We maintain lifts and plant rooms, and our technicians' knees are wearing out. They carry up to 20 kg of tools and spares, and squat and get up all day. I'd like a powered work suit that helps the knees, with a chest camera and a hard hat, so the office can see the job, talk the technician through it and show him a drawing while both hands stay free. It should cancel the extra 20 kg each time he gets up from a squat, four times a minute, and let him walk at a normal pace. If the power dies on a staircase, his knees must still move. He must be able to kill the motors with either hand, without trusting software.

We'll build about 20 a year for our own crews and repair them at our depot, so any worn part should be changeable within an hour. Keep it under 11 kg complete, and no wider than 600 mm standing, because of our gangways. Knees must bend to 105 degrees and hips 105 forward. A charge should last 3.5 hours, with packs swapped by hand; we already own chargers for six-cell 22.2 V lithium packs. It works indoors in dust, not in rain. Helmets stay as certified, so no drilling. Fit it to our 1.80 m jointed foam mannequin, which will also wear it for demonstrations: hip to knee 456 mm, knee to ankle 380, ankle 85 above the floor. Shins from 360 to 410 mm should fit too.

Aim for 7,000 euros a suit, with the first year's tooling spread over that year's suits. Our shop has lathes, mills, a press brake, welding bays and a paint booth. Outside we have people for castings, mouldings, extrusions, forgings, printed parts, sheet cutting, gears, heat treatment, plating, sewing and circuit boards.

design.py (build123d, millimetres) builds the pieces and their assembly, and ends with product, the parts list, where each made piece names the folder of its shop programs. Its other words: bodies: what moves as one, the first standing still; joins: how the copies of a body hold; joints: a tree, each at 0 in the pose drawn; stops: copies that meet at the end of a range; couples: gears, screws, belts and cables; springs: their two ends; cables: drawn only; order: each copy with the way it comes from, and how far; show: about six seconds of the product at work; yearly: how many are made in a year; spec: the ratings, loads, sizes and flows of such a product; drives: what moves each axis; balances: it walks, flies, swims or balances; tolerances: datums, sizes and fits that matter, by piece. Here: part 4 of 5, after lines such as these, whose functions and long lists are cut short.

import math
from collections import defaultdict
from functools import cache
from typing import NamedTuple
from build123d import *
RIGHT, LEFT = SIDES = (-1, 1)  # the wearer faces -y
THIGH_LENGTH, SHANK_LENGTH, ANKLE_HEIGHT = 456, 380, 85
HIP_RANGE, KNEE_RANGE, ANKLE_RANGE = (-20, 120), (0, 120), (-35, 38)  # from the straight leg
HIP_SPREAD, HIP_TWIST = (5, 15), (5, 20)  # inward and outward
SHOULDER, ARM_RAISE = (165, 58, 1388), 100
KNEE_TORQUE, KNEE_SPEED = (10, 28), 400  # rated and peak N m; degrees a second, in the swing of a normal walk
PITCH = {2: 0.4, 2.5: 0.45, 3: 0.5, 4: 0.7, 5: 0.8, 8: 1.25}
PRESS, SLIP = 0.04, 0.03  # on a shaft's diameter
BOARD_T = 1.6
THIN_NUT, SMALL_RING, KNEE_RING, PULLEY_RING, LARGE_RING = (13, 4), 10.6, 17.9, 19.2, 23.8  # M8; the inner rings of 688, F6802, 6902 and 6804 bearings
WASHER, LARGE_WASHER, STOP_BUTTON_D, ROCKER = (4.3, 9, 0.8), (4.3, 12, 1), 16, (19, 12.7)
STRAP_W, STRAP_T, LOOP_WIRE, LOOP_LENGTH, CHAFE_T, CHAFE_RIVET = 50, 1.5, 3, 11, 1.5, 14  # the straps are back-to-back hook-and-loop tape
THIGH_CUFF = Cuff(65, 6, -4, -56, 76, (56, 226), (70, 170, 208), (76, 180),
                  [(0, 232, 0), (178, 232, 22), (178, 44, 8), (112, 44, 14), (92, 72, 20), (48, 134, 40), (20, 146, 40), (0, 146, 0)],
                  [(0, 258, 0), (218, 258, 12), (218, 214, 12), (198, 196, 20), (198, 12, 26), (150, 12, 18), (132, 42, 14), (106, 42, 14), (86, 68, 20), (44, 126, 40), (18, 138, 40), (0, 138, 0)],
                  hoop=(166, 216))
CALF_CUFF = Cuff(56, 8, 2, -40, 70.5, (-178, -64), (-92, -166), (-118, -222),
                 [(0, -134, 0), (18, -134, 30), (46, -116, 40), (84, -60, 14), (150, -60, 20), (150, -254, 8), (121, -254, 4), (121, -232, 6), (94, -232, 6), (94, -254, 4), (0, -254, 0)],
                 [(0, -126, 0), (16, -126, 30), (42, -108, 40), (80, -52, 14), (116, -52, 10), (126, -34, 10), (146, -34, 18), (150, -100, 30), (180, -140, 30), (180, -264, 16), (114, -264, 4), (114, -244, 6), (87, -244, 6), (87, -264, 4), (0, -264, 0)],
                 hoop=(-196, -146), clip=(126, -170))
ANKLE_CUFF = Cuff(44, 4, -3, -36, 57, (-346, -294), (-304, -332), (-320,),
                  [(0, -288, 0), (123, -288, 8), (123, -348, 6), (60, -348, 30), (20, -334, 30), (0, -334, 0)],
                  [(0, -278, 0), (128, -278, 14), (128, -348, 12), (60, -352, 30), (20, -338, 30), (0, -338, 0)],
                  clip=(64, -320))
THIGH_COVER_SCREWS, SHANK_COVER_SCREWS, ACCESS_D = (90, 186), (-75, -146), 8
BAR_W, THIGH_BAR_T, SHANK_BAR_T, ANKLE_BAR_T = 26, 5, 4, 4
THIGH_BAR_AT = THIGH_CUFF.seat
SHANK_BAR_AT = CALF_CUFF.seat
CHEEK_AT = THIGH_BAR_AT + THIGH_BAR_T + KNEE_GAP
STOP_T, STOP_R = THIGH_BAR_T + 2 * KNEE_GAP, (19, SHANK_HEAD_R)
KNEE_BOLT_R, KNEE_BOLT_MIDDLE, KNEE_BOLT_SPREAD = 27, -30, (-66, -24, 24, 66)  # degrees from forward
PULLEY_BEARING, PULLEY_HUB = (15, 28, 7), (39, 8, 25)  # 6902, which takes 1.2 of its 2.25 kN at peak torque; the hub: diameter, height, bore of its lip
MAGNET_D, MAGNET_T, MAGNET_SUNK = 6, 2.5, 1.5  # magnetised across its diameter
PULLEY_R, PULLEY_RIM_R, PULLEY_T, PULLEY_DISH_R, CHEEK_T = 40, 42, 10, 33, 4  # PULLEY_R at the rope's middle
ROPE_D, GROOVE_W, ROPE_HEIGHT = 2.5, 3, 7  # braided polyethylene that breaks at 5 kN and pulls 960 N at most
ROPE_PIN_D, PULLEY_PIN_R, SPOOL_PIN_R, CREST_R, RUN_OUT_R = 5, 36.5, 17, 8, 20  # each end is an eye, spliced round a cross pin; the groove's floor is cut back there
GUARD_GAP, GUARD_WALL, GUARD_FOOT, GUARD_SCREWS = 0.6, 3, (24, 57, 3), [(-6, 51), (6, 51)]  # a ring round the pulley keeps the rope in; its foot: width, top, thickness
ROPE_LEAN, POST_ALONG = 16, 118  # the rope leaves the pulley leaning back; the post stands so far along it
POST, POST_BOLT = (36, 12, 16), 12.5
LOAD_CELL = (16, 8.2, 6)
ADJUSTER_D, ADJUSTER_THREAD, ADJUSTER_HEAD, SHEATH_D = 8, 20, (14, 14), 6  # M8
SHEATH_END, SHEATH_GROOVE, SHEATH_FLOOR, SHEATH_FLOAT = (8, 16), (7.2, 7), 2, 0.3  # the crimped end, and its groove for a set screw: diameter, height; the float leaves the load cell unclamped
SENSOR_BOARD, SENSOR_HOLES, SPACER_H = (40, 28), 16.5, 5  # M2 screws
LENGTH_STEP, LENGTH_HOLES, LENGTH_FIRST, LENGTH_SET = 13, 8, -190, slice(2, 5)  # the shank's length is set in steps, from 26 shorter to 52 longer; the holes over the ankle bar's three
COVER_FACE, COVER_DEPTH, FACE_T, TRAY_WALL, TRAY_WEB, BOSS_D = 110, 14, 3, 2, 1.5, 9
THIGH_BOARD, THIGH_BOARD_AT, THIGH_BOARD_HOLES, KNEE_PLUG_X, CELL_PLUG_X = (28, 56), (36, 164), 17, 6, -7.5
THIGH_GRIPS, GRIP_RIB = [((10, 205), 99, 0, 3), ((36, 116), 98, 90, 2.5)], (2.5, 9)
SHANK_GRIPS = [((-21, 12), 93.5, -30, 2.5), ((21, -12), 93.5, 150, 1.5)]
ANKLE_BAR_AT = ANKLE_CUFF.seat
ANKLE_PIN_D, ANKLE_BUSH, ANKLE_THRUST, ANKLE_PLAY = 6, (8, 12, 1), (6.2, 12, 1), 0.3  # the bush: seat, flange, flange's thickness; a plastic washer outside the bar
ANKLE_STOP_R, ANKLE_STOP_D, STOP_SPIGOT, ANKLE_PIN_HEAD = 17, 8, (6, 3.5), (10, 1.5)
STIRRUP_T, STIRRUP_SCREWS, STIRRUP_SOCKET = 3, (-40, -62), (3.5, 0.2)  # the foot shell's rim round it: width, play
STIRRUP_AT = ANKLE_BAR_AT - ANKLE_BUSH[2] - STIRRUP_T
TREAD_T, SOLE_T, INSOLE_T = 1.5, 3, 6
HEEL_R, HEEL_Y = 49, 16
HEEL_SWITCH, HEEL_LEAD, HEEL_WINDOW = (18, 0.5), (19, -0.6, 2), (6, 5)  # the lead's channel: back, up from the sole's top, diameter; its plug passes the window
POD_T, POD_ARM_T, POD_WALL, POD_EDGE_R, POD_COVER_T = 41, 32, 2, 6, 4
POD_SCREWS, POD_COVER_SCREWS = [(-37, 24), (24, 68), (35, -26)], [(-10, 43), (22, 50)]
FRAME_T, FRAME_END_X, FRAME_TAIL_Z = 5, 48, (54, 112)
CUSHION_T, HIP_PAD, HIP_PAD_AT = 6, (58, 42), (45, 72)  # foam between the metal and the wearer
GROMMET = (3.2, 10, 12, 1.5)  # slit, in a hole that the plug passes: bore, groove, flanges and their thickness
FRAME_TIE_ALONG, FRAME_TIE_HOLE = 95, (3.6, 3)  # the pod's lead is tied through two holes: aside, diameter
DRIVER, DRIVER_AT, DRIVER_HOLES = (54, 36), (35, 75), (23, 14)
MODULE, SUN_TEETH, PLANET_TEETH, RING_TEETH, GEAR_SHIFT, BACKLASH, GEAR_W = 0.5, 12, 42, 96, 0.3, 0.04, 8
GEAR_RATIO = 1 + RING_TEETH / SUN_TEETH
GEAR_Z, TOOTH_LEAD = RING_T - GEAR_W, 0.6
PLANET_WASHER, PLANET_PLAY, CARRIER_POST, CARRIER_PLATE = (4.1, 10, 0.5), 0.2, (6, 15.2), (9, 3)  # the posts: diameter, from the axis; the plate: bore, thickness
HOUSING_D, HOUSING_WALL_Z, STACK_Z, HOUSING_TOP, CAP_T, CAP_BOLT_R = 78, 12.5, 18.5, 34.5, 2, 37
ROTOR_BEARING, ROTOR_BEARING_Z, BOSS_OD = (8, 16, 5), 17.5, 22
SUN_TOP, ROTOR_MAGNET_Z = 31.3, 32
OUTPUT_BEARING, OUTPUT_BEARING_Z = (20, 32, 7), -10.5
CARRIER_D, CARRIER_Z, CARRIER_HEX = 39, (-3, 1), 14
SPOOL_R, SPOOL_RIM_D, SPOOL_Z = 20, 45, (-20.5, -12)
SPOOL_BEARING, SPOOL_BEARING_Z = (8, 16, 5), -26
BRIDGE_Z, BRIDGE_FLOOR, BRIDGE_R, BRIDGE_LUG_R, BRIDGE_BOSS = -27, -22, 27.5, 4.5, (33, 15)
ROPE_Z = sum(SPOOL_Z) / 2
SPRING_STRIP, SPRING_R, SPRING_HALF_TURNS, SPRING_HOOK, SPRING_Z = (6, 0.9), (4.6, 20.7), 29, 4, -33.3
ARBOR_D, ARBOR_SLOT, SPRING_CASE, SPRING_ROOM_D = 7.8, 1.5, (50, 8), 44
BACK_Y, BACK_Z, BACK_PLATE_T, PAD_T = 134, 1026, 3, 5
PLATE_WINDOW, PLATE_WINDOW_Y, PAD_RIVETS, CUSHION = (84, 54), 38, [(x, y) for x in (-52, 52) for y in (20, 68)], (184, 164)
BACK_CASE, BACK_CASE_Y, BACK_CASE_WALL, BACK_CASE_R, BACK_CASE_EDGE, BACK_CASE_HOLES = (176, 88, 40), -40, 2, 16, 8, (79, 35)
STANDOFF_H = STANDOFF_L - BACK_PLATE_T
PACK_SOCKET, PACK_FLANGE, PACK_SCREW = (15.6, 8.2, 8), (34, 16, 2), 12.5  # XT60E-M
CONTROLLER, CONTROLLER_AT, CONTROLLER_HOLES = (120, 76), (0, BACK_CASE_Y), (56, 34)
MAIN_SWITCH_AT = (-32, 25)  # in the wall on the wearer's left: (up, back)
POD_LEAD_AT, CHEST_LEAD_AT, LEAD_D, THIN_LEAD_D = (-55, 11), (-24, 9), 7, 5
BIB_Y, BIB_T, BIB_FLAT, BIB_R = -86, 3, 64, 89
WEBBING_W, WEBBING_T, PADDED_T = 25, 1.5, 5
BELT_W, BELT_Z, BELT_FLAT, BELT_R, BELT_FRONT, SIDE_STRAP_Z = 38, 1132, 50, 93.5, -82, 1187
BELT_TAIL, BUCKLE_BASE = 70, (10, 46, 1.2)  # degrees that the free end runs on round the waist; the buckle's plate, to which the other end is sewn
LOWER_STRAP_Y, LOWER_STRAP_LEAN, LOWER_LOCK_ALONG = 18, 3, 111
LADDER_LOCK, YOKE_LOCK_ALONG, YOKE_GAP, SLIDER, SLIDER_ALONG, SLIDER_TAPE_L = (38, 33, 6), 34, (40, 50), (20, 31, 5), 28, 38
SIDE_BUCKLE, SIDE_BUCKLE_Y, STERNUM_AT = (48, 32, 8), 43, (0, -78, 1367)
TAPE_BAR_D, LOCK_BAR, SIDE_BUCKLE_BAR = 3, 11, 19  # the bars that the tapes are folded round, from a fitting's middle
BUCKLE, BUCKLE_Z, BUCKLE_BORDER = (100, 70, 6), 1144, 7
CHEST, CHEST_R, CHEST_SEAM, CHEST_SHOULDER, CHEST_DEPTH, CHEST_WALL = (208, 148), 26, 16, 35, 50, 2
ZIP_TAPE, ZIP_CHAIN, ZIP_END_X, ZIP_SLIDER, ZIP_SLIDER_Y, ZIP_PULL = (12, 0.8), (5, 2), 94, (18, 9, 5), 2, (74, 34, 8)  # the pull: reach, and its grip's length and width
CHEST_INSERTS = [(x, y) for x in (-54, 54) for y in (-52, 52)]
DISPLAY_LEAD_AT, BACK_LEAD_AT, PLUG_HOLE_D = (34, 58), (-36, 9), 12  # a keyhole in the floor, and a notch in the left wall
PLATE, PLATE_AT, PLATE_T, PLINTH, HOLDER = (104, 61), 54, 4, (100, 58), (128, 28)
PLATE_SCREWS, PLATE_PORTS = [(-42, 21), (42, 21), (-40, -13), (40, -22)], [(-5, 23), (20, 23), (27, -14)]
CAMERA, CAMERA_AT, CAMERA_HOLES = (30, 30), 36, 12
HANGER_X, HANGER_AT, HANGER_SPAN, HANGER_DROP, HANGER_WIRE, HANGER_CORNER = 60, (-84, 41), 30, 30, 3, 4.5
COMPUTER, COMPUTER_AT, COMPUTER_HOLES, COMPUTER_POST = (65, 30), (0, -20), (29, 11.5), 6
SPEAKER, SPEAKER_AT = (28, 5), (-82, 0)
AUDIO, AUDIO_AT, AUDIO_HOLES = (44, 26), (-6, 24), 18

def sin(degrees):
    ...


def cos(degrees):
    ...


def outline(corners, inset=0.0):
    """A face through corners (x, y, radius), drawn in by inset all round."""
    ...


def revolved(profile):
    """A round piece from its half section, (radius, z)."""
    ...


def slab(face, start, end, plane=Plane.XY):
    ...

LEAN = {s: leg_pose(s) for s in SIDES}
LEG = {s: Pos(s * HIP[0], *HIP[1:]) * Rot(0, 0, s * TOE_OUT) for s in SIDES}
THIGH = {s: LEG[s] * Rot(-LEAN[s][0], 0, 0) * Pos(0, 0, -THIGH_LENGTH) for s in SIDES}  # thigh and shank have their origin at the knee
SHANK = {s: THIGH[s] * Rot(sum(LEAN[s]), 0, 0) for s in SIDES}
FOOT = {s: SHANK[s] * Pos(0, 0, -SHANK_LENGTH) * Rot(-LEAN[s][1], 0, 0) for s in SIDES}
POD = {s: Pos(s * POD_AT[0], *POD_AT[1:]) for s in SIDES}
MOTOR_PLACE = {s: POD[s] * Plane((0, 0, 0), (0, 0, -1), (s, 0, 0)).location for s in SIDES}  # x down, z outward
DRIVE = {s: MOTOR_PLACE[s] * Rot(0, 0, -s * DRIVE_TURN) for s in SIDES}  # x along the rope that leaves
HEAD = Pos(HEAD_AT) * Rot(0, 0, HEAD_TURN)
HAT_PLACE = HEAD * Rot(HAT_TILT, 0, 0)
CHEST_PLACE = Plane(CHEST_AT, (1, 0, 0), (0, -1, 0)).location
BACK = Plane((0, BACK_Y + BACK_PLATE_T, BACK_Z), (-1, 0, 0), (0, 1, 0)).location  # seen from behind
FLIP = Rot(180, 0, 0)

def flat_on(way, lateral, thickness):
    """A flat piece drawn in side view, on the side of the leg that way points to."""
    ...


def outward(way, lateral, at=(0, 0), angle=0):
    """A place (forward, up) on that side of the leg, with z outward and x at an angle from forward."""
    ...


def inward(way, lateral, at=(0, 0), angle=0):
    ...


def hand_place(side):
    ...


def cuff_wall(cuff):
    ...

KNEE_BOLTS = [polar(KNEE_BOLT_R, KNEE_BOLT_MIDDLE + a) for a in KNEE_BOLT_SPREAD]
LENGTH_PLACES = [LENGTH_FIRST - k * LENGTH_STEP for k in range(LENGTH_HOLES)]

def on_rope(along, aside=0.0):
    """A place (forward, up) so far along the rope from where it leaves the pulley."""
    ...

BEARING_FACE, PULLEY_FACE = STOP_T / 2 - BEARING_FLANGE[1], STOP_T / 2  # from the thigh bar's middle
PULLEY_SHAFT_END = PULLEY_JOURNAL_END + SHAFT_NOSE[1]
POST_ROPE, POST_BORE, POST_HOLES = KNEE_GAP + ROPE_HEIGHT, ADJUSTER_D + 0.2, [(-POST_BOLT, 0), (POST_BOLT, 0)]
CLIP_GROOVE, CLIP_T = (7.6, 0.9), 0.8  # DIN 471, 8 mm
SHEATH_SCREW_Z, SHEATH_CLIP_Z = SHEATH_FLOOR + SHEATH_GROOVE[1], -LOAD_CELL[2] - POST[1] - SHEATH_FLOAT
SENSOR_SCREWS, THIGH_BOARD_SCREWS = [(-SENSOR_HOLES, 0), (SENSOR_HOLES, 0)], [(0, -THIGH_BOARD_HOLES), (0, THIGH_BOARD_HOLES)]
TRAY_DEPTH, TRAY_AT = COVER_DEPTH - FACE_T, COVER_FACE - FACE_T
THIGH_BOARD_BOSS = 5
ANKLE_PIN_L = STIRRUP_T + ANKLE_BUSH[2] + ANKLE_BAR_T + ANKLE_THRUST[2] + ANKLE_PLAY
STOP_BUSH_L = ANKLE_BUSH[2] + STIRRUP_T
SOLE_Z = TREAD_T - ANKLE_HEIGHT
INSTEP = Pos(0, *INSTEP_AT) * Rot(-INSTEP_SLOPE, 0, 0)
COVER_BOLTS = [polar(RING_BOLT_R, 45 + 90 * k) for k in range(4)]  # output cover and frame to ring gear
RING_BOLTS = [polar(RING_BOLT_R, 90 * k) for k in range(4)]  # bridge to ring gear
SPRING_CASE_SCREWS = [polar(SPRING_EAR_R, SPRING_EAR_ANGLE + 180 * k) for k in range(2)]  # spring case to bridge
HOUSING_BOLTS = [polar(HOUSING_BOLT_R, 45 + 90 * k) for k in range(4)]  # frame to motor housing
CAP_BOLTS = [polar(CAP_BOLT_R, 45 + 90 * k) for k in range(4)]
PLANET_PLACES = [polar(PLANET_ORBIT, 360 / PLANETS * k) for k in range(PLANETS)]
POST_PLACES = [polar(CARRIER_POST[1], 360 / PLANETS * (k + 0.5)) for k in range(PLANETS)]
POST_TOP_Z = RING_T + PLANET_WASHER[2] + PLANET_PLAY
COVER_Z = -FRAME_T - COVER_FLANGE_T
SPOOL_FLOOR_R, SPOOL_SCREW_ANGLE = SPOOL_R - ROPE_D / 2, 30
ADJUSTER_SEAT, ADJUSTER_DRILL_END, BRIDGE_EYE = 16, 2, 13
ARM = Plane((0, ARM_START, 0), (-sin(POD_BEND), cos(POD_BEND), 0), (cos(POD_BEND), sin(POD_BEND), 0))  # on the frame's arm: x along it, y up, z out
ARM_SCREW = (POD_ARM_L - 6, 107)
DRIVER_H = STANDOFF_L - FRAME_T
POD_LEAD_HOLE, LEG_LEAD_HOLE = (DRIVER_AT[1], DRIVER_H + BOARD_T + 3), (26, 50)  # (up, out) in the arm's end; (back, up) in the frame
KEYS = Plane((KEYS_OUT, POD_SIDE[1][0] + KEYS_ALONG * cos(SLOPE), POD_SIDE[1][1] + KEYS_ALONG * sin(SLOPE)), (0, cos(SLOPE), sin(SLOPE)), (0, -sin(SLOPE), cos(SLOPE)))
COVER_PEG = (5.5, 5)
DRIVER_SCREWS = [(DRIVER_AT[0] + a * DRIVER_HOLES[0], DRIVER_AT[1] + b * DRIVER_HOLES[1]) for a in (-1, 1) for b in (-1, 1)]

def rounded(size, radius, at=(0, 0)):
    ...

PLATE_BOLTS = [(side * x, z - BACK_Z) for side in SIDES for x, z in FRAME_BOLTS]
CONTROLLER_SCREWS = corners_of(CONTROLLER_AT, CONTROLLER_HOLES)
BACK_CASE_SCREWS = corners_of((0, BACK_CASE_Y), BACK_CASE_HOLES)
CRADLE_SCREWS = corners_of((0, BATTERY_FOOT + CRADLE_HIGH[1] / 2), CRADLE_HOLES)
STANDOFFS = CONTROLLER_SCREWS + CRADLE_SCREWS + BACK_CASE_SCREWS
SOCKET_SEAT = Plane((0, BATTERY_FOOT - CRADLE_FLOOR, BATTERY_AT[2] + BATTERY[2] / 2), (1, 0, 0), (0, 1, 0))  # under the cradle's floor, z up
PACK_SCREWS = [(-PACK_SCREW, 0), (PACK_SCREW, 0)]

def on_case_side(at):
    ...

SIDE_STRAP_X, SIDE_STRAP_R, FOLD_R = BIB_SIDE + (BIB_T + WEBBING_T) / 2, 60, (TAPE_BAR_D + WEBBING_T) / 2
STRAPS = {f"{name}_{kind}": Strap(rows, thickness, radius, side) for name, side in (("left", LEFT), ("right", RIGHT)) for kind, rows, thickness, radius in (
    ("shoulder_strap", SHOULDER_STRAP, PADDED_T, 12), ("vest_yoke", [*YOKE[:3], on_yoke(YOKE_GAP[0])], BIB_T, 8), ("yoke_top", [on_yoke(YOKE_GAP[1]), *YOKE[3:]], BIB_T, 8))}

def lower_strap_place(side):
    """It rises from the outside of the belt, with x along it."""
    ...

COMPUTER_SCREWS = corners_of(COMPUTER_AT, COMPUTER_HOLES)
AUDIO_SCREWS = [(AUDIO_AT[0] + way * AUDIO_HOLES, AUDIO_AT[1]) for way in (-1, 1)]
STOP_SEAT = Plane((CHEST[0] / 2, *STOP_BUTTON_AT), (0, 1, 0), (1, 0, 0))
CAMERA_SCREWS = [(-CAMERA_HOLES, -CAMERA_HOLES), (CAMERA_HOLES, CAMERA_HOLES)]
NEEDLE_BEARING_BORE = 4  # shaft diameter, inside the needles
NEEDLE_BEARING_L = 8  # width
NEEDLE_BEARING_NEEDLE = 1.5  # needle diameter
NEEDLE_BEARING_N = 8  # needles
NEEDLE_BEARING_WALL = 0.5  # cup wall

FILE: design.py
def make_needle_bearing_needles():
    middle, room = (NEEDLE_BEARING_BORE + NEEDLE_BEARING_NEEDLE) / 2, NEEDLE_BEARING_L - 2 * NEEDLE_BEARING_WALL
    with BuildPart() as needles:
        Cylinder(middle + 0.25 * NEEDLE_BEARING_NEEDLE, room - 0.2)  # the cage
        Cylinder(middle - 0.2 * NEEDLE_BEARING_NEEDLE, room, mode=Mode.SUBTRACT)
        with PolarLocations(middle, NEEDLE_BEARING_N):
            Cylinder(NEEDLE_BEARING_NEEDLE / 2 - 0.01, room - 0.4 * NEEDLE_BEARING_NEEDLE - 0.6)
    return Pos(0, 0, NEEDLE_BEARING_L / 2) * needles.part


def dowel_pin(d, length):
    return revolved([(0, 0), (d / 2 - 0.17, 0), (d / 2, 0.63), (d / 2, length - 0.3), (d / 2 - 0.3, length), (0, length)])


def make_ankle_bush():
    bore, seat, flange = ANKLE_PIN_D / 2, ANKLE_BUSH[0] / 2, ANKLE_BUSH[1] / 2
    return revolved([(bore, -ANKLE_BAR_T), (seat - 0.3, -ANKLE_BAR_T), (seat, 0.5 - ANKLE_BAR_T), (seat, 0), (flange, 0), (flange, ANKLE_BUSH[2]), (bore, ANKLE_BUSH[2])])


def make_circlip():
    inner = CLIP_GROOVE[0] / 2
    with BuildPart() as clip:
        with BuildSketch():
            with Locations((0, 0.3)):
                Circle(inner + 1.2)
            with Locations((0, -inner - 1)):
                RectangleRounded(6.6, 4, 0.8)
            Circle(inner, mode=Mode.SUBTRACT)
            Rectangle(1.8, 10, align=(Align.CENTER, Align.MAX), mode=Mode.SUBTRACT)
            with Locations((-2.1, -5.4), (2.1, -5.4)):
                Circle(0.6, mode=Mode.SUBTRACT)
        extrude(amount=CLIP_T)
    return clip.part


def make_magnet():
    return revolved([(0, 0), (MAGNET_D / 2, 0), (MAGNET_D / 2, MAGNET_T), (0, MAGNET_T)])


def make_stop_button_body():
    return revolved([(0, -9.5), (STOP_BUTTON_D / 2, -9.5), (STOP_BUTTON_D / 2, 0), (10, 0), (10, 4), (9, 5), (5, 5), (5, 3), (6.5, 3), (6.5, 1), (0, 1)])


def make_stop_button_head():
    with BuildPart() as head:
        add(revolved([(0, 1), (6.5, 1), (6.5, 3), (5, 3), (5, 9), (15, 9), (15, 19), (0, 19)]))
        fillet(head.edges().group_by(Axis.Z)[-1], 7)
    return head.part


def make_stop_button_contacts():
    with BuildPart() as contacts:
        add(slab(rounded((20, 20), 2), -15.5, -9.5))
        with BuildSketch(Plane.XY.offset(-15.5)):
            with GridLocations(8.8, 0, 2, 1):
                Rectangle(8.5, 17.8)
        extrude(amount=-12.5)
        with BuildSketch(Plane.XY.offset(-28)):
            with GridLocations(8.8, 13.3, 2, 2):
                Rectangle(2.8, 0.5)
        extrude(amount=-6)
    return contacts.part


def make_main_switch():
    with BuildPart() as switch:
        add(slab(rounded(ROCKER, 0), -11, 0))
        add(slab(rounded((21, 15), 1), 0, 2))
        add(slab(outline([(-8.3, 2, 0), (8.3, 2, 0), (8.3, 5, 0), (0, 3, 0), (-8.3, 3, 0)]), -5, 5, Plane.XZ))
        for x in (-3.5, 3.5):
            add(slab(rounded((0.8, 4.8), 0, (x, 0)), -17, -11))
    return switch.part


# ---------------------------------------------------------------- where each copy lies, what joins it, and when it goes in
PLACES, BODIES, JOINS, ORDER, JOINTS, STOPS, COUPLES, DRIVES, SPRINGS, CABLES = defaultdict(list), {"trunk": []}, [], [], [], [], [], [], [], []
HAND = {RIGHT: "right", LEFT: "left"}
UP, BEHIND = Vector(0, 0, 1), Vector(0, 1, 0)


def point(place, x=0.0, y=0.0, z=0.0):
    return [round(v, 3) for v in (place * Pos(x, y, z)).position]


def heading(place, x=0.0, y=0.0, z=1.0):
    return [round(v, 6) for v in ((place * Pos(x, y, z)).position - place.position).normalized()]


def copy_of(piece, body, place, **joins):
    """Enters a copy and gives its name. Keywords name its joins: glue="Shell-1"."""
    PLACES[piece].append(place)
    name = f"{piece}-{len(PLACES[piece])}"
    BODIES.setdefault(body, []).append(name)
    JOINS.extend([name, other, how] for how, others in joins.items() for other in ([others] if isinstance(others, str) else others))
    return name


class Group:
    """What is built aside, step by step; without a name, the main order."""

    def __init__(self, name=None):
        self.name, self.steps = name, [] if name else ORDER

    def put(self, things, way=None, travel=30, **how):
        things = things if isinstance(things, list) else [things]
        ORDER.extend({"group": t.name, "steps": t.steps} for t in things if isinstance(t, Group))
        self.steps.append({"put": [f"@{t.name}" if isinstance(t, Group) else t for t in things], **({"from": list(way), "travel": travel} if way else {}), **how})

    def fit(self, piece, body, place, way=1, travel=30, **joins):
        """One copy, which comes along its own z."""
        name = copy_of(piece, body, place, **joins)
        self.put(name, heading(place, z=way) if self.steps else None, travel)
        return name

    def fit_all(self, piece, body, places, way=1, travel=30, **joins):
        names = [copy_of(piece, body, place, **joins) for place in places]
        self.put(names, heading(places[0], z=way), travel)
        return names

    def wrap(self, piece, body, place, how="wound", **joins):
        name = copy_of(piece, body, place, **joins)
        self.put(name, in_place=how)
        return name

    def bearing(self, size, place, outer, inner, way=1):
        """outer: the body and the copy that take the outer ring; inner: the body of the inner ring."""
        rings = [copy_of(f"{size} outer ring", outer[0], place, press=outer[1]), copy_of(f"{size} inner ring", inner, place)]
        self.put(rings, heading(place, z=way), 30)
        return rings[1]


def spots(place, plan, z=0.0):
    return [place * Pos(*at, z) for at in plan]


ALONG = {way: Plane((0, 0, 0), (0, way, 0), (way, 0, 0)).location for way in (-1, 1)}  # z along x, y up


def tie(group, d, place, body="trunk"):
    """A cable tie just inside a wall takes the pull on a lead."""
    group.wrap(f"Cable tie {d:g}", body, place, "tied")


def seat_sheath(group, piece, body, place):
    """A socket, the sheath's end in it, and the set screw that stands in the end's groove."""
    socket = group.fit(piece, body, place, travel=45)
    group.fit("Sheath end", body, place * Pos(0, 0, SHEATH_FLOOR))
    group.fit("Set screw M3x3", body, place * Pos(SHEATH_GROOVE[0] / 2 + 3, 0, SHEATH_SCREW_Z) * Rot(0, 90, 0), travel=10)
    return socket

def grip_place(frame, grip, side):
    """A lead's notch in a cover's rib, with z toward the lead's plug."""
    at, lateral, angle, _ = grip
    return frame * outward(side, lateral, at, angle) * Rot(0, 90, 0)


def build_wearer(suit):
    torso = copy_of("Mannequin torso", "trunk", Pos())
    parts = {"torso": torso, "head": copy_of("Mannequin head", "trunk", HEAD)}
    for side, hand in HAND.items():
        parts[side, "arm"] = copy_of(f"Mannequin {hand} arm", f"{hand} arm", Pos())
        parts[side, "hand"] = copy_of(f"Mannequin {hand} hand", f"{hand} arm", hand_place(side))
        for part, place in (("thigh", THIGH), ("shank", SHANK), ("foot", FOOT)):
            parts[side, part] = copy_of(f"Mannequin {hand} thigh" if part == "thigh" else f"Mannequin {part}", f"{hand} {part}", place[side])
        flexed, sway = LEAN[side][0], lambda inward, outward: sorted((side * inward, -side * outward))
        JOINTS.append({"name": f"{hand} shoulder", "type": "hinge", "on": "trunk", "moves": f"{hand} arm", "at": [side * SHOULDER[0], *SHOULDER[1:]], "axis": [-1, 0, 0], "range": [0, ARM_RAISE], "holds_by": [torso, parts[side, "arm"]]})
        JOINTS.append({"name": f"{hand} hip", "type": "ball", "on": "trunk", "moves": f"{hand} thigh", "at": point(LEG[side]), "axis": heading(LEG[side], -1, 0, 0), "holds_by": [torso, parts[side, "thigh"]],
                       "range": {"turn": [round(a - flexed, 2) for a in HIP_RANGE], "tilt": sway(*HIP_SPREAD), "lean": sway(*HIP_TWIST)},
                       "after": {f"{hand} shoulder": ARM_RAISE}, "lifted": True})
    suit.put(list(parts.values()))
    return parts


def fit_loops(group, body, places):
    """A loop, held by its chafe and a rivet, at each place."""
    for place in places:
        group.put([copy_of("Loop chafe", body, place), copy_of("Strap loop", body, place * Pos(0, 0, LOOP_WIRE))], heading(place), 20)
        group.fit("Rivet", body, place * Pos(-CHAFE_RIVET, 0, CHAFE_T))


def build_cuff(name, body, frame, cuff):
    group = Group(f"{body.split()[0]} {name.lower()} cuff")
    shell = group.fit(f"{name} shell", body, frame)
    for way in SIDES:
        group.fit_all("Insert", body, [frame * outward(way, cuff.seat, (0, z)) for z in cuff.screws], press=shell)  # all inserts are knurled and melted in
    fit_loops(group, body, [frame * outward(way, cuff_wall(cuff), (-cuff.edge, z)) for z in cuff.straps for way in SIDES])
    return group, shell


def rope_place(side, along):
    forward, up = on_rope(along)
    return THIGH[side] * Plane((side * (CHEEK_AT + ROPE_HEIGHT), -forward, up), (side, 0, 0), (0, sin(ROPE_LEAN), cos(ROPE_LEAN))).location


KNEE_MIDDLE = THIGH_BAR_AT + THIGH_BAR_T / 2
SENSOR_AT = CHEEK_AT + PULLEY_HUB[1] + SPACER_H + BOARD_T  # the knee sensor board's back
POST_TOP = POST_ALONG + POST[1] / 2
STOP_ALONG = POST_TOP + LOAD_CELL[2]
THIGH_BOARD_FACE = TRAY_AT - TRAY_WEB - THIGH_BOARD_BOSS


def thigh_board_place(side):
    return THIGH[side] * inward(side, THIGH_BOARD_FACE, THIGH_BOARD_AT, 90 - 90 * side)


def build_upright(side, way):
    """One side of a brace: thigh bar, knee, shank bar, ankle bar, ankle and stirrup. The outer one carries the pulley."""
    thigh, shank, foot = (f"{HAND[side]} {part}" for part in ("thigh", "shank", "foot"))
    label, outer, away = f"{HAND[side]} {'outer' if way == side else 'inner'}", way == side, heading(SHANK[side], way, 0, 0)
    inner_way, knee = [-v for v in away], lambda lateral, *rest, **more: SHANK[side] * outward(way, lateral, *rest, **more)
    upright, upper, cheek, lower, stirrup_group = (Group(f"{label} {part}") for part in ("upright", "thigh bar", "cheek", "ankle bar", "stirrup"))
    names = {"thigh bar": upper.fit("Thigh bar", thigh, THIGH[side] * flat_on(way, THIGH_BAR_AT, THIGH_BAR_T))}
    shaft = upper.fit("Pulley shaft" if outer else "Knee shaft", thigh, THIGH[side] * outward(way, KNEE_MIDDLE), press=names["thigh bar"])
    names["cheek"] = cheek.fit("Knee pulley" if outer else "Hinge disc", shank, knee(CHEEK_AT, angle=KNEE_BOLT_MIDDLE))
    rings = [cheek.bearing("6902" if outer else "F6802", knee(KNEE_MIDDLE + (PULLEY_FACE if outer else BEARING_FACE)), (shank, names["cheek"]), thigh, -1)]
    if outer:
        cheek.fit("Rope pin 10", shank, knee(CHEEK_AT, angle=KNEE_BOLT_MIDDLE) * Pos(PULLEY_PIN_R, 0, 0), press=names["cheek"])
    shank_bar = upright.fit("Shank bar", shank, SHANK[side] * flat_on(way, SHANK_BAR_AT, SHANK_BAR_T))
    rings.append(upright.bearing("F6802", knee(KNEE_MIDDLE - BEARING_FACE) * FLIP, (shank, shank_bar), thigh, -1))
    JOINS.extend([ring, shaft, "press"] for ring in rings)
    upright.put(upper, away)
    names["stop"] = copy_of("Knee stop", shank, SHANK[side] * flat_on(way, SHANK_BAR_AT + SHANK_BAR_T, STOP_T))
    upright.put(names["stop"], away)
    upright.put(cheek, away)
    upright.fit_all("Screw M4x16", shank, [knee(CHEEK_AT + CHEEK_T, at) for at in KNEE_BOLTS])
    if outer:
        upright.fit("Magnet", thigh, THIGH[side] * outward(way, KNEE_MIDDLE + PULLEY_SHAFT_END - MAGNET_SUNK), glue=shaft)
        sensor = knee(SENSOR_AT, angle=KNEE_BOLT_MIDDLE + 90 * side)
        upright.fit_all("Spacer", shank, spots(sensor, SENSOR_SCREWS, -BOARD_T - SPACER_H))
        upright.fit("Sensor board", shank, sensor * FLIP, -1)
        upright.fit_all("Cap screw M2x12", shank, spots(sensor, SENSOR_SCREWS))
        guard = THIGH[side] * outward(way, THIGH_BAR_AT + THIGH_BAR_T, angle=90 + 90 * side)
        upright.fit("Rope guard", thigh, guard)
        upright.fit_all("Screw M3x8", thigh, spots(guard, GUARD_SCREWS, GUARD_FOOT[2]))
        post = THIGH[side] * outward(way, THIGH_BAR_AT + THIGH_BAR_T, on_rope(POST_ALONG), ROPE_LEAN)
        seat = Group(f"{label} sheath post")
        seat.fit("Sheath post", thigh, post)
        seat.fit("Load cell", thigh, rope_place(side, POST_TOP))
        stop = seat_sheath(seat, "Sheath stop", thigh, rope_place(side, STOP_ALONG))
        seat.fit("Circlip", thigh, rope_place(side, STOP_ALONG + SHEATH_CLIP_Z - CLIP_T), -1, snap=stop)
        upright.put(seat, away)
        upright.fit_all("Screw M4x20", thigh, spots(post, POST_HOLES, POST[2]))
    ankle_bar = lower.fit("Ankle bar", shank, SHANK[side] * Plane((0, 0, 0), (0, 0, 1), (0, way, 0)).location)
    lower.fit("Ankle bush", shank, knee(ANKLE_BAR_AT, (0, -SHANK_LENGTH)) * FLIP, press=ankle_bar)
    ankle_stop = knee(ANKLE_BAR_AT, (0, -SHANK_LENGTH - ANKLE_STOP_R))
    names["stop bush"] = lower.fit("Stop bush", shank, ankle_stop * FLIP)
    lower.fit("Washer", shank, ankle_stop * Pos(0, 0, ANKLE_BAR_T))
    lower.fit("Screw M4x8", shank, ankle_stop * Pos(0, 0, ANKLE_BAR_T + WASHER[2]))
    names["stirrup"] = stirrup_group.fit("Stirrup", foot, FOOT[side] * flat_on(way, STIRRUP_AT, STIRRUP_T))
    pin = FOOT[side] * outward(way, STIRRUP_AT)
    stirrup_group.fit("Ankle pin", foot, pin, -1, press=names["stirrup"])
    lower.put(stirrup_group, inner_way)
    lower.fit("Thrust washer", foot, pin * Pos(0, 0, ANKLE_PIN_L - ANKLE_THRUST[2]))
    lower.fit("Large washer", foot, pin * Pos(0, 0, ANKLE_PIN_L))
    lower.fit("Screw M4x8", foot, pin * Pos(0, 0, ANKLE_PIN_L + LARGE_WASHER[2]))
    upright.put(lower, inner_way)
    upright.fit_all("Screw M4x8", shank, [knee(SHANK_BAR_AT + SHANK_BAR_T, (0, z)) for z in LENGTH_PLACES[LENGTH_SET][::2]])
    return upright, names


def build_brace(suit, side, wearer):
    hand = HAND[side]
    thigh, shank, foot = (f"{hand} {part}" for part in ("thigh", "shank", "foot"))
    brace, shoe, inside = Group(f"{hand} brace"), Group(f"{hand} foot shell"), heading(SHANK[side], -side, 0, 0)
    foot_shell = shoe.fit("Foot shell", foot, FOOT[side])
    for way in SIDES:
        shoe.fit_all("Insert", foot, [FOOT[side] * outward(way, STIRRUP_AT, (0, z)) for z in STIRRUP_SCREWS], press=foot_shell)
    fit_loops(shoe, foot, [FOOT[side] * INSTEP * outward(way, HEEL_R) for way in SIDES])
    shoe.fit("Tread", foot, FOOT[side] * Pos(0, 0, -ANKLE_HEIGHT), -1, glue=foot_shell)
    shoe.fit("Heel switch", foot, FOOT[side] * Pos(0, HEEL_Y, SOLE_Z + SOLE_T - HEEL_SWITCH[1]), travel=70, glue=foot_shell)
    insole = copy_of("Insole", foot, FOOT[side] * Pos(0, 0, SOLE_Z + SOLE_T), glue=foot_shell)
    shoe.put(insole, heading(FOOT[side], 0, -1, 0), 330)

    cuffs = [("Thigh", thigh, THIGH[side], THIGH_CUFF, THIGH_BAR_T, "Screw M4x10"), ("Calf", shank, SHANK[side], CALF_CUFF, SHANK_BAR_T, "Screw M4x8"), ("Ankle", shank, SHANK[side], ANKLE_CUFF, ANKLE_BAR_T, "Screw M4x8")]
    built = {name: build_cuff(name, body, frame, cuff) for name, body, frame, cuff, _, _ in cuffs}

    def bar_screws(way, only=None):
        for name, body, frame, cuff, bar, screw in cuffs:
            if only:
                brace.put(built[name][0], inside, 40)
            brace.fit_all(screw, body, [frame * outward(way, cuff.seat + bar, (0, z)) for z in cuff.screws])
        if only:
            brace.put(shoe, inside, 40)
        brace.fit_all("Screw M4x8", foot, [FOOT[side] * outward(way, STIRRUP_AT + STIRRUP_T, (0, z)) for z in STIRRUP_SCREWS])

    upright, names = build_upright(side, side)
    brace.put(upright)
    bar_screws(side, only="outer")
    for part, body, frame, bar, screws in (("thigh", thigh, THIGH[side], THIGH_BAR_AT, THIGH_COVER_SCREWS), ("shank", shank, SHANK[side], SHANK_BAR_AT, SHANK_COVER_SCREWS)):
        cover = Group(f"{hand} {part} cover")
        tray = cover.fit(f"{hand.title()} {part} cover", body, frame * outward(side, TRAY_AT, angle=0 if side == RIGHT else 180))
        cover.fit(f"{part.title()} face", body, frame * flat_on(side, TRAY_AT, FACE_T), -side, glue=tray)
        if part == "thigh":
            place = thigh_board_place(side)
            cover.fit("Thigh board", body, place)
            cover.fit_all("Tapping screw 2.2x6.5", body, spots(place, THIGH_BOARD_SCREWS, BOARD_T))
        for grip in THIGH_GRIPS if part == "thigh" else SHANK_GRIPS:
            tie(cover, grip[3], grip_place(frame, grip, side) * Pos(0, 0, GRIP_RIB[0] / 2 + 0.1), body)
        brace.put(cover, [-v for v in inside], 40)
        brace.fit_all("Tapping screw 2.9x13", body, [frame * inward(side, bar, (0, z)) for z in screws], travel=20)
    brace.put(build_upright(side, -side)[0], inside)
    bar_screws(-side)

    suit.put(brace, heading(FOOT[side], 0, 1, 0), 330)
    JOINS.append([wearer[side, "foot"], insole, "rests"])
    # The liners lie in the shells before the brace is put on, held by glued-on hook tape, and peel off to reach the covers' screws; the straps press them on the leg
    for name, body, frame, cuff, _, _ in cuffs:
        suit.wrap(f"{name} liner", body, frame, glue=built[name][1], clamp=[] if name == "Ankle" else wearer[side, body.split()[1]])
        for z in cuff.straps:
            suit.wrap(f"{name} strap", body, frame * Pos(0, 0, z), "threaded")
    suit.wrap("Instep strap", foot, FOOT[side] * INSTEP, "threaded")
    # The band is elastic. Its tab is sewn on at one end, and closes with hook and loop at the other
    band = THIGH[side] * Rot(0, 0, 90 - 90 * side)
    suit.wrap("Band tab", thigh, band, sew=suit.wrap("Thigh band", thigh, band, clamp=wearer[side, "thigh"]))

    bent, raised = sum(LEAN[side]), LEAN[side][1]
    for joint, on, moves, place, axis, ends, between in ((f"{hand} knee", thigh, shank, SHANK[side], 1, [round(a - bent, 2) for a in KNEE_RANGE], [names["thigh bar"], names["stop"]]),
                                                       (f"{hand} ankle", shank, foot, FOOT[side], -1, [round(a - raised, 2) for a in ANKLE_RANGE], [names["stop bush"], names["stirrup"]])):
        JOINTS.append({"name": joint, "type": "hinge", "on": on, "moves": moves, "at": point(place), "axis": heading(place, axis, 0, 0), "range": ends, "lifted": True})
        STOPS.extend({"joint": joint, "at": end, "between": between} for end in ends)
    JOINTS[-1]["holds_by"] = [wearer[side, "shank"], wearer[side, "foot"]]  # the suit's ankle runs free; the wearer holds it


POD_ADJUSTER_X = BRIDGE_BOSS[0] + THIN_NUT[1] + 4  # it screws 4 mm either way
DRIVER_PLANE = Plane(ARM.from_local_coords((*DRIVER_AT, DRIVER_H)), ARM.x_dir, ARM.z_dir)


def on_pod(side, plane, at=(0, 0), z=0.0):
    """A place on the left pod, or its image on the right one."""
    image = lambda v: Vector(side * v.X, v.Y, v.Z)
    return POD[side] * Plane(image(plane.from_local_coords((*at, z))), image(plane.x_dir), image(plane.z_dir)).location


def rope_exit(side, x):
    return DRIVE[side] * Plane((x, -side * SPOOL_R, ROPE_Z), (0, -side, 0), (1, 0, 0)).location


def build_drive(pod, side):
    """The planets enter the ring gear in sight and free to turn; that sets their teeth for the sun, which comes last."""
    hand, drive, casing = HAND[side], DRIVE[side], MOTOR_PLACE[side]
    spool, rotor, level, axis = f"{hand} spool", f"{hand} rotor", lambda z: casing * Pos(0, 0, z), [1, 0, 0]
    from_inside = lambda frame, plan, z: [place * FLIP for place in spots(frame, plan, z)]
    motor, shaft, cage, output, drum, bridge = (Group(f"{hand} {part}") for part in ("motor", "rotor shaft", "planet cage", "output stage", "drum", "bridge"))
    JOINTS.extend({"name": body, "type": "hinge", "on": "trunk", "moves": body, "at": point(drive), "axis": axis} for body in (spool, rotor))
    carrier, planets = cage.fit("Planet carrier", spool, drive), {}
    cage.fit_all("Planet pin", spool, spots(drive, PLANET_PLACES, CARRIER_Z[0]), press=carrier)
    cage.fit_all("Planet washer", spool, spots(drive, PLANET_PLACES, CARRIER_Z[1]))
    for k, at in enumerate(PLANET_PLACES):
        body, place, wheel = f"{hand} planet {k + 1}", drive * Pos(*at, GEAR_Z) * Rot(0, 0, 180 / PLANET_TEETH), Group(f"{hand} planet {k + 1}")
        planets[body] = planet = wheel.fit("Planet gear", body, place)
        wheel.put([copy_of("Needle bearing cup", body, place, press=planet), copy_of("Needle bearing needles", body, place)], heading(place))  # the cage turns with the gear
        cage.put(wheel, heading(drive))
        JOINTS.append({"name": body, "type": "hinge", "on": spool, "moves": body, "at": point(place), "axis": axis})
    cage.fit_all("Planet washer", spool, spots(drive, PLANET_PLACES, POST_TOP_Z - PLANET_WASHER[2]))
    cage.fit("Carrier plate", spool, drive * Pos(0, 0, POST_TOP_Z))
    cage.fit_all("Countersunk screw M3x10", spool, spots(drive, POST_PLACES, POST_TOP_Z + CARRIER_PLATE[1]))
    cover = output.fit("Output cover", "trunk", drive)
    JOINS.append([output.bearing("6804", level(OUTPUT_BEARING_Z), ("trunk", cover), spool), carrier, "press"])
    output.put(cage, heading(drive), 50)
    pod.put(output, heading(drive, z=-1))
    ring = pod.fit("Ring gear", "trunk", drive)
    pod.fit_all("Countersunk screw M3x16", "trunk", from_inside(drive, COVER_BOLTS, COVER_Z))
    # The spool's bearing is pressed on before the motor shuts the gear in, with an anvil on the carrier's back
    drum.fit("Rope pin 8", spool, drive * Pos(SPOOL_PIN_R, 0, ROPE_Z - 4), press=drum.fit("Spool", spool, drive))
    pod.put(drum, heading(drive, z=-1))
    pod.fit("Set screw M3x5", spool, drive * Rot(0, 0, SPOOL_SCREW_ANGLE) * Pos((CARRIER_HEX - SLIP) / 2 + 5, 0, ROPE_Z) * Rot(0, 90, 0), travel=15)
    pod.put([copy_of("688 outer ring", "trunk", level(SPOOL_BEARING_Z)), copy_of("688 inner ring", spool, level(SPOOL_BEARING_Z), press=carrier)], heading(drive, z=-1))

    sun = shaft.fit("Sun shaft", rotor, drive)
    hub = shaft.fit("Rotor hub", rotor, drive, press=sun)
    magnets = shaft.fit("Motor rotor", rotor, level(STACK_Z), -1, glue=hub)
    shaft.fit("Magnet", rotor, level(ROTOR_MAGNET_Z), glue=hub)
    housing = motor.fit("Motor housing", "trunk", casing)
    JOINS.extend([motor.bearing("688", level(ROTOR_BEARING_Z + k * ROTOR_BEARING[2]), ("trunk", housing), rotor), sun, "press"] for k in range(2))  # the outer rings go in with retaining compound, which holds them in the warm housing
    stack = copy_of("Motor stack", "trunk", level(STACK_Z), glue=housing)
    motor.put([stack, copy_of("Motor windings", "trunk", level(STACK_Z))], heading(drive))
    motor.put(shaft, heading(drive), 40)
    motor.fit("Circlip", rotor, level(ROTOR_BEARING_Z - CLIP_T), -1, snap=sun)
    motor.fit("Motor cap", "trunk", level(HOUSING_TOP) * Rot(0, 0, 90 - 90 * side))
    motor.fit_all("Cap screw M2x6", "trunk", spots(casing, CAP_BOLTS, HOUSING_TOP + CAP_T))
    sensor = level(HOUSING_TOP + CAP_T + BOARD_T) * Rot(0, 0, 90 + 90 * side)
    motor.fit("Sensor board", "trunk", sensor * FLIP, -1)
    motor.fit_all("Cap screw M2x4", "trunk", spots(sensor, SENSOR_SCREWS))
    pod.put(motor, heading(drive))
    pod.fit_all("Screw M3x12", "trunk", from_inside(casing, HOUSING_BOLTS, -FRAME_T))

    bridge.fit(f"{hand.title()} spool bridge", "trunk", drive)
    bridge.fit("Thin nut", "trunk", rope_exit(side, BRIDGE_BOSS[0]))
    seat_sheath(bridge, "Barrel adjuster", "trunk", rope_exit(side, POD_ADJUSTER_X))
    pod.put(bridge, heading(drive, z=-1))
    pod.fit_all("Cap screw M3x35", "trunk", from_inside(drive, RING_BOLTS, BRIDGE_Z), travel=45)
    coil = drive * Pos(0, 0, SPRING_Z + SPRING_STRIP[0] / 2) * Rot(90 - 90 * side, 0, 0)
    spring = pod.fit("Take-up spring", "trunk", coil, -side)
    SPRINGS.append({"copy": spring, "from": ["trunk", point(coil, SPRING_R[1] + SPRING_HOOK)], "to": [spool, point(coil, -SPRING_R[0])]})
    pod.fit("Spring case", "trunk", drive, -1)  # turned back a turn and a quarter before it is screwed down
    pod.fit_all("Countersunk screw M3x12", "trunk", from_inside(drive, SPRING_CASE_SCREWS, BRIDGE_Z - SPRING_CASE[1]))

    COUPLES.append({"follows": spool, "drive": f"{hand} knee", "ratio": PULLEY_R / SPOOL_R, "cable": True})
    COUPLES.extend({"follows": body, "drive": spool, "ratio": -RING_TEETH / PLANET_TEETH, "between": [planet, ring], "planet": True} for body, planet in planets.items())
    COUPLES.append({"follows": rotor, "drive": spool, "ratio": GEAR_RATIO, "between": [sun, planet], "planet": True})
    # The rope only pulls: the drive straightens the knee and brakes its bending, and pays out rope when the wearer bends it
    # The motor gives 0.75 N m rated and 2.2 N m at 22 A; after gears, take-up spring and sheath the knee gets 10 and 28 N m
    DRIVES.append({"joint": f"{hand} knee", "by": [stack, magnets], "rated": KNEE_TORQUE[0], "peak": KNEE_TORQUE[1], "speed": KNEE_SPEED, "brake": False})


def build_pod(side):
    hand = HAND[side]
    pod, shell = Group(f"{hand} pod"), Group(f"{hand} pod shell")
    frame = pod.fit(f"{hand.title()} drive frame", "trunk", POD[side])
    pod.fit_all("Standoff", "trunk", [on_pod(side, ARM, at, -FRAME_T) for at in DRIVER_SCREWS], -1, 12, press=frame)
    pod.fit("Grommet", "trunk", on_pod(side, Plane.YZ, LEG_LEAD_HOLE), travel=10)
    build_drive(pod, side)
    pod.fit("Motor driver", "trunk", on_pod(side, DRIVER_PLANE))
    pod.fit_all("Screw M3x8", "trunk", [on_pod(side, ARM, at, DRIVER_H + BOARD_T) for at in DRIVER_SCREWS])
    pod.wrap("Frame tie", "trunk", on_pod(side, ARM, (FRAME_TIE_ALONG, POD_LEAD_HOLE[0])), "tied", tie=frame)
    tie(pod, 3, on_pod(side, Plane.YZ, LEG_LEAD_HOLE, GROMMET[3] + 0.1))
    housing = shell.fit(f"{hand.title()} pod housing", "trunk", POD[side])
    shell.fit("Keypad", "trunk", on_pod(side, KEYS, z=-POD_WALL), -1, 8, glue=housing)
    shell.put(copy_of(f"{hand.title()} pod cover", "trunk", POD[side]), [side, 0, 0])
    shell.fit_all("Tapping screw 2.2x6.5", "trunk", [on_pod(side, Plane.YZ, at, POD_T - COVER_PEG[1] - 2) * FLIP for at in POD_COVER_SCREWS], travel=20)
    pod.put(shell, [side, 0, 0], 60)
    pod.fit_all("Tapping screw 2.9x13", "trunk", [on_pod(side, Plane.YZ, at, -FRAME_T) * FLIP for at in POD_SCREWS], travel=20)
    pod.fit("Tapping screw 2.9x13", "trunk", on_pod(side, ARM, ARM_SCREW, -FRAME_T) * FLIP, travel=20)
    pod.fit("Hip pad", "trunk", on_pod(side, ARM, HIP_PAD_AT, -FRAME_T) * FLIP, travel=20, glue=frame)
    return pod


CONTROLLER_PLACE = BACK * Pos(*CONTROLLER_AT, STANDOFF_H)


def build_back_unit(pods):
    unit, lid, pocket = Group("back unit"), Group("back case"), Group("battery cradle")
    plate = unit.fit("Back plate", "trunk", BACK * Pos(0, 0, -BACK_PLATE_T))
    unit.fit_all("Standoff", "trunk", spots(BACK, STANDOFFS, -BACK_PLATE_T), -1, press=plate)
    pad = unit.fit("Back pad", "trunk", BACK * Pos(0, 0, -BACK_PLATE_T - PAD_T), -1, 20)
    unit.fit_all("Large washer", "trunk", [place * FLIP for place in spots(BACK, PAD_RIVETS, -BACK_PLATE_T - PAD_T)])
    unit.fit_all("Pad rivet", "trunk", spots(BACK, PAD_RIVETS))
    for pod in pods:
        unit.put(pod, -BEHIND, 60)
    unit.fit_all("Screw M4x8", "trunk", spots(BACK, PLATE_BOLTS))
    unit.fit("Back cushion", "trunk", BACK * Pos(0, 0, -BACK_PLATE_T - PAD_T - CUSHION_T), -1, 20, glue=pad)
    unit.fit("Controller board", "trunk", CONTROLLER_PLACE)
    unit.fit_all("Screw M3x8", "trunk", spots(BACK, CONTROLLER_SCREWS, STANDOFF_H + BOARD_T))
    cradle, socket = pocket.fit("Battery cradle", "trunk", BACK), BACK * SOCKET_SEAT.location
    pocket.fit("Pack socket", "trunk", socket, -1)
    pocket.fit_all("Tapping screw 2.2x6.5", "trunk", [place * FLIP for place in spots(socket, PACK_SCREWS, -PACK_FLANGE[2])])
    unit.put(pocket, BEHIND, 45)
    unit.fit_all("Screw M3x8", "trunk", spots(BACK, CRADLE_SCREWS, STANDOFF_H + 3), travel=45)
    for side, at, d in ((LEFT, POD_LEAD_AT, 6), (RIGHT, POD_LEAD_AT, 6), (LEFT, CHEST_LEAD_AT, 4.5), (RIGHT, CHEST_LEAD_AT, 2.2)):
        tie(unit, d, BACK * Pos(-side * (BACK_CASE[0] / 2 - BACK_CASE_WALL - 0.3), *at) * ALONG[side])
    case = lid.fit("Back case", "trunk", BACK)
    lid.fit("Main switch", "trunk", BACK * on_case_side(MAIN_SWITCH_AT), snap=case)
    unit.put(lid, BEHIND, 60)
    unit.fit_all("Screw M3x8", "trunk", spots(BACK, BACK_CASE_SCREWS, STANDOFF_H + 2), travel=50)
    unit.put(copy_of("Battery", "trunk", BACK, snap=cradle), UP, 100)
    return unit, pad


CAMERA_PLACE, COMPUTER_PLACE = CHEST_PLACE * Pos(0, 0, CAMERA_AT), CHEST_PLACE * Pos(*COMPUTER_AT, CHEST_WALL + COMPUTER_POST)
AUDIO_PLACE, STOP_PLACE = CHEST_PLACE * Pos(*AUDIO_AT, CHEST_WALL + COMPUTER_POST), CHEST_PLACE * STOP_SEAT.location


def build_chest_unit():
    unit, front, depth = Group("chest unit"), Group("chest lid"), lambda z: CHEST_PLACE * Pos(0, 0, z)
    lid = front.fit("Chest lid", "trunk", CHEST_PLACE)
    front.fit_all("Microphone", "trunk", spots(CHEST_PLACE, PLATE_PORTS, PLATE_AT - 0.2), glue=lid)
    plate = front.fit("Camera plate", "trunk", depth(PLATE_AT))
    front.fit_all("Plate screw", "trunk", spots(CHEST_PLACE, PLATE_SCREWS, PLATE_AT + PLATE_T))
    front.fit("Lens ring", "trunk", depth(PLATE_AT + PLATE_T), glue=plate)
    front.fit("Camera", "trunk", CAMERA_PLACE, -1, 50)
    front.fit_all("Tapping screw 2.2x6.5", "trunk", [place * FLIP for place in spots(CAMERA_PLACE, CAMERA_SCREWS)])
    for side in SIDES:
        ring, hanger = CHEST_PLACE * Pos(side * HANGER_X, *HANGER_AT), Group(f"{HAND[side]} hanger")
        hanger.wrap("Hanger tab", "trunk", ring * Rot(0, 0, 90) * Rot(90, 0, 0), "threaded", linked=hanger.fit("Hanger", "trunk", ring), glue=lid)
        front.put(hanger, -UP, 20)
    base = unit.fit("Chest base", "trunk", CHEST_PLACE)
    unit.fit_all("Insert", "trunk", [place * FLIP for place in spots(CHEST_PLACE, CHEST_INSERTS)], press=base)
    unit.fit("Speaker", "trunk", CHEST_PLACE * Pos(*SPEAKER_AT, CHEST_WALL), glue=base)
    unit.fit("Computer", "trunk", COMPUTER_PLACE)
    unit.fit("Audio board", "trunk", AUDIO_PLACE)
    unit.fit_all("Tapping screw 2.2x6.5", "trunk", spots(CHEST_PLACE, COMPUTER_SCREWS + AUDIO_SCREWS, CHEST_WALL + COMPUTER_POST + BOARD_T))
    unit.put([copy_of(f"Stop button {part}", "trunk", STOP_PLACE) for part in ("body", "head")], heading(STOP_PLACE))
    unit.fit("Stop button nut", "trunk", STOP_PLACE, -1, 20)
    unit.fit("Stop button contacts", "trunk", STOP_PLACE, -1, 20)
    tie(unit, 4.5, CHEST_PLACE * Pos(CHEST[0] / 2 - CHEST_WALL - 0.3, *BACK_LEAD_AT) * ALONG[-1])
    tie(unit, 2.2, CHEST_PLACE * Pos(*DISPLAY_LEAD_AT, CHEST_WALL + 0.6))
    unit.put(front, heading(CHEST_PLACE), 40)
    unit.wrap("Chest zip", "trunk", CHEST_PLACE, glue=[base, lid])
    unit.fit("Zip slider", "trunk", CHEST_PLACE * Plane((-CHEST[0] / 2 - ZIP_TAPE[1], ZIP_SLIDER_Y, CHEST_SEAM), (0, -1, 0), (-1, 0, 0)).location, travel=12)
    vest = Group("vest")
    vest.put(unit)
    bib = copy_of("Vest bib", "trunk", Pos())
    vest.put(bib, BEHIND, 40)
    vest.fit_all("Washer", "trunk", [place * FLIP for place in spots(CHEST_PLACE, CHEST_INSERTS, -BIB_T)])
    vest.fit_all("Screw M4x8", "trunk", [place * FLIP for place in spots(CHEST_PLACE, CHEST_INSERTS, -BIB_T - WASHER[2])])
    return vest, bib

def dress_trunk(suit, wearer, pods):
    # Belt, straps and vest are sewn into one harness on the bench. It goes on over the head with the belt, the side buckles and the sternum buckle open.
    # A tape that sets a length is drawn round one bar of its lock or buckle, without its turn under the second, and has a free tail
    def fold(piece, fitting, place, bar, sew):
        joins = {"sew": [sew, fitting]} if piece == "Lock tab" else {"sew": sew, "clamp": fitting}  # a tab is sewn shut round its bar
        suit.wrap(piece, "trunk", place * Pos(bar, 0, TAPE_BAR_D / 2) * Rot(0, 0, 0 if bar > 0 else 180) * Rot(90, 0, 0), "threaded", **joins)

    def buckle(place):
        halves = [copy_of(f"Buckle {half}", "trunk", place) for half in ("socket", "plug")]
        suit.put(halves, heading(place), 12)
        return halves

    back_unit, pad = build_back_unit(pods)
    suit.put(back_unit, BEHIND, 300)
    clasp = suit.fit("Belt buckle", "trunk", Plane((0, BELT_FRONT - 1.5 * WEBBING_T - BUCKLE_BASE[2], BUCKLE_Z), (1, 0, 0), (0, -1, 0)).location)
    belt = suit.wrap("Waist belt", "trunk", Pos(0, 0, BELT_Z), sew=[pad, clasp], clamp=wearer["torso"])
    padded, locks = {}, {}
    for side, hand in HAND.items():
        padded[side] = suit.wrap(f"{hand.title()} shoulder strap", "trunk", Pos(), sew=pad)
        place = lower_strap_place(side) * Pos(LOWER_LOCK_ALONG, 0, WEBBING_T)
        lock = suit.fit("Ladder lock", "trunk", place, travel=12)
        fold("Lock tab", lock, place, LOCK_BAR, sew=padded[side])
        slider = STRAPS[f"{hand}_shoulder_strap"].frame(2, SLIDER_ALONG, PADDED_T / 2).location
        tape = suit.fit("Slider tape", "trunk", slider * Pos(-SLIDER_TAPE_L / 2, 0, 0), travel=12, sew=padded[side])
        suit.fit("Strap slider", "trunk", slider * Pos(0, 0, WEBBING_T), travel=12, clamp=tape)
        locks[side] = lock, place
    vest, bib = build_chest_unit()
    suit.put(vest, -BEHIND, 130)
    sternum = Plane(STERNUM_AT, (1, 0, 0), (0, -1, 0)).location
    for (side, hand), half in zip(HAND.items(), buckle(sternum)):
        fold("Lower strap", *locks[side], -LOCK_BAR, sew=belt)
        yoke, top = suit.wrap(f"{hand.title()} vest yoke", "trunk", Pos(), sew=bib), suit.wrap(f"{hand.title()} yoke top", "trunk", Pos(), sew=padded[side])
        fold("Sternum strap", half, sternum, side * SIDE_BUCKLE_BAR, sew=yoke)
        place = STRAPS[f"{hand}_vest_yoke"].frame(2, YOKE_LOCK_ALONG, BIB_T / 2 + WEBBING_T).location
        lock = suit.fit("Ladder lock", "trunk", place, travel=12)
        fold("Lock tab", lock, place, -LOCK_BAR, sew=yoke)
        fold("Yoke tape", lock, place, LOCK_BAR, sew=top)
        level = Pos(0, 0, SIDE_STRAP_Z) * Rot(0, 0 if side == LEFT else 180, 0)
        place = level * Plane((SIDE_STRAP_X + WEBBING_T / 2, SIDE_BUCKLE_Y, 0), (0, 1, 0), (1, 0, 0)).location
        socket, prongs = buckle(place)
        fold("Lock tab", socket, place, -SIDE_BUCKLE_BAR, sew=bib)
        suit.wrap("Side strap", "trunk", level, "threaded", sew=pad, clamp=prongs)
    hat = Group("hard hat")
    shell = copy_of("Hat shell", "trunk", HAT_PLACE)
    hat.put([shell, copy_of("Hat visor", "trunk", HAT_PLACE), copy_of("Hat headband", "trunk", HEAD, clamp=wearer["head"])])
    suit.put(hat, UP, 140)
    suit.wrap("Hat chin strap", "trunk", HEAD, "tied")
    suit.put([copy_of("Display body", "trunk", HEAD, clamp=shell), copy_of("Display prism", "trunk", HEAD)], heading(HEAD, -1, -0.4, -0.3), 40)


SUIT = Group()
WEARER = build_wearer(SUIT)
for leg in SIDES:
    build_brace(SUIT, leg, WEARER)
dress_trunk(SUIT, WEARER, [build_pod(side) for side in SIDES])


# ---------------------------------------------------------------- the list of pieces
def made(material, finish, *names, **more):
    return {name: {"folder": name.lower().replace(" ", "_"), "material": material, "finish": finish, **more} for name in names}


def bought(what, material, finish, grams, **more):
    return {"bought": what, "material": material, "finish": finish, "grams": grams, **more}


def thread(male, d, pitch, start, end):
    return {"male": male, "d": d, "pitch": pitch, "from": [0, 0, start], "to": [0, 0, end]}


def both(name):
    return f"Left {name}", f"Right {name}"


def mannequin(finish, grams):
    return bought("jointed foam display mannequin, 1800 mm, in a bodysuit", "foam", finish, grams, prop=True)


MOTOR, HARD_HAT = "frameless torque motor 70 x 10, bore 40, 0.75 N m rated, 2.25 peak, 0.1 an ampere, 1200 rpm at 18 V, with thermistor", "hard hat with clear peak, headband and chin strap"
STOP_BUTTON, HEAD_DISPLAY = "low-profile emergency stop switch for a 16 mm hole, 19 high, twist release, 2 NC", "monocular head-mounted display 5 V 1.5 W, with helmet clip"
LOOP, KNEE_BEARING_NAME = "strap loop 50 mm with plastic chafe", "flanged ball bearing F6802-2RS, 15 x 24 x 5"
NEEDLE_BEARING_NAME = "drawn cup needle bearing HK0408, 4 x 8 x 8"
ZIP, SIDE_RELEASE = "coil zip no. 5, 580 mm, with slider and cord pull", "side-release clip for 25 mm webbing, adjustable"
PIECES = {
    **made("PA12", "black paint", "Thigh shell", "Calf shell", "Ankle shell", "Foot shell", *both("pod housing"), "Back case", "Battery cradle", "Spring case", "Rope guard"),
    **made("PA12", "#26282c paint", "Chest base", "Chest lid"),
    **made("PA12", "white paint", *both("thigh cover"), *both("shank cover"), *both("pod cover")),
    **made("ABS", "white plastic", "Thigh face", "Shank face", "Camera plate"),
    **made("foam", "#55565a foam", "Thigh liner"),
    **made("foam", "#2c2c2e foam", "Calf liner", "Ankle liner", "Insole", "Back cushion", "Hip pad"),
    **made("fabric", "#202022 fabric", "Back pad", *both("shoulder strap")),
    **made("fabric", "black fabric", "Thigh strap", "Calf strap", "Ankle strap", "Instep strap", "Thigh band", "Band tab", "Vest bib", *both("vest yoke"), "Side strap", "Lower strap", "Slider tape", "Waist belt",
           *both("yoke top"), "Yoke tape", "Lock tab", "Sternum strap", "Hanger tab"),
    **made("rubber", "black rubber", "Tread"),
    **made("aluminium 7075-T6", "#1e1e20 anodised", "Thigh bar", "Shank bar", "Stirrup"),
    **made("aluminium 7075-T6", "#1668b8 anodised", "Knee stop"),
    **made("aluminium 5052-H32", "#1e1e20 anodised", "Ankle bar"),
    **made("aluminium 6061-T6", "#1668b8 anodised", "Knee pulley"),
    **made("aluminium 6061-T6", "#1e1e20 anodised", "Hinge disc", "Sheath post", "Output cover", "Back plate", *both("drive frame")),
    **{name: entry for side, hand in HAND.items() for name, entry in made("aluminium 6061-T6", "#1e1e20 anodised", f"{hand.title()} spool bridge", threads=[
        {"male": False, "d": ADJUSTER_D, "pitch": PITCH[8], **{end: [x, -side * SPOOL_R, ROPE_Z] for end, x in (("from", BRIDGE_BOSS[0]), ("to", BRIDGE_BOSS[0] - ADJUSTER_SEAT))}}]).items()},
    **made("aluminium 6061-T6", "aluminium", "Motor housing", "Motor cap", "Rotor hub", "Spool"),
    **made("aluminium 6061-T6", "#55524e anodised", "Lens ring"),
    **made("aluminium 7075-T6", "aluminium", "Planet carrier", "Carrier plate"),
    **made("stainless steel 303", "stainless steel", "Knee shaft", "Pulley shaft", "Sheath stop", "Ankle pin"),
    **made("stainless steel 303", "stainless steel", "Stop bush", threads=[thread(False, 4, PITCH[4], -STOP_SPIGOT[1], STOP_BUSH_L)]),
    **made("stainless steel 303", "stainless steel", "Barrel adjuster", threads=[thread(True, ADJUSTER_D, PITCH[8], -3, -ADJUSTER_THREAD)]),
    **made("alloy steel 42CrMo4", "steel", "Sun shaft", "Planet gear", "Ring gear"),
    **made("mild steel S235", "blackened steel", "Hanger"),
    **made("FR4", "green", "Controller board", "Sensor board", "Thigh board"),
    "Mannequin torso": mannequin("#6a6c70 fabric", 4200), "Mannequin head": mannequin("black fabric", 600),
    "Mannequin shank": mannequin("#c9c7cc fabric", 500), "Mannequin foot": mannequin("#c9c7cc fabric", 150),
    **{f"Mannequin {hand} {part}": mannequin(finish, grams) for hand in HAND.values() for part, finish, grams in (("thigh", "#c9c7cc fabric", 1100), ("arm", "#c9c7cc fabric", 520), ("hand", "#2e3236 fabric", 50))},
    "Motor stack": bought(MOTOR, "steel", "steel", 89), "Motor windings": bought(MOTOR, "copper", "copper", 103), "Motor rotor": bought(MOTOR, "steel", "nickel", 72),
    "Motor driver": bought("brushless servo driver 12 to 30 V, 25 A peak, CAN in and out with 5 V, inputs for an SPI encoder, a thermistor and three keys", "FR4", "green", 18),
    "Battery": bought("lithium-ion pack 6S1P 22.2 V 5 Ah in a hard case, 40 A peak, with protection, balancing, thermistor and XT60 socket", "ABS", "black plastic", 490),
    "Pack socket": bought("panel plug XT60E-M, 30 A", "PA6", "yellow plastic", 5),
    "Audio board": bought("I2S audio board 44 x 26, 5 V, four biased microphone inputs and a 1 W speaker amplifier", "FR4", "green", 6),
    "Take-up spring": bought("flat spiral spring 6 x 0.9 x 1150, 0.065 N m a radian, with tang and hook", "spring steel", "steel", 49, flexible=True),
    "Sheath end": bought("crimped end for a 6 mm lined sheath, 8 x 16, grooved", "steel", "zinc steel", 2.5),
    "Chest zip": bought(ZIP, "fabric", "black fabric", 8), "Zip slider": bought(ZIP, "zinc", "black paint", 4),
    "Buckle socket": bought(SIDE_RELEASE, "acetal", "black plastic", 5), "Buckle plug": bought(SIDE_RELEASE, "acetal", "black plastic", 3),
    "Keypad": bought("sealed keypad, three keys", "PC", "grey plastic", 3),
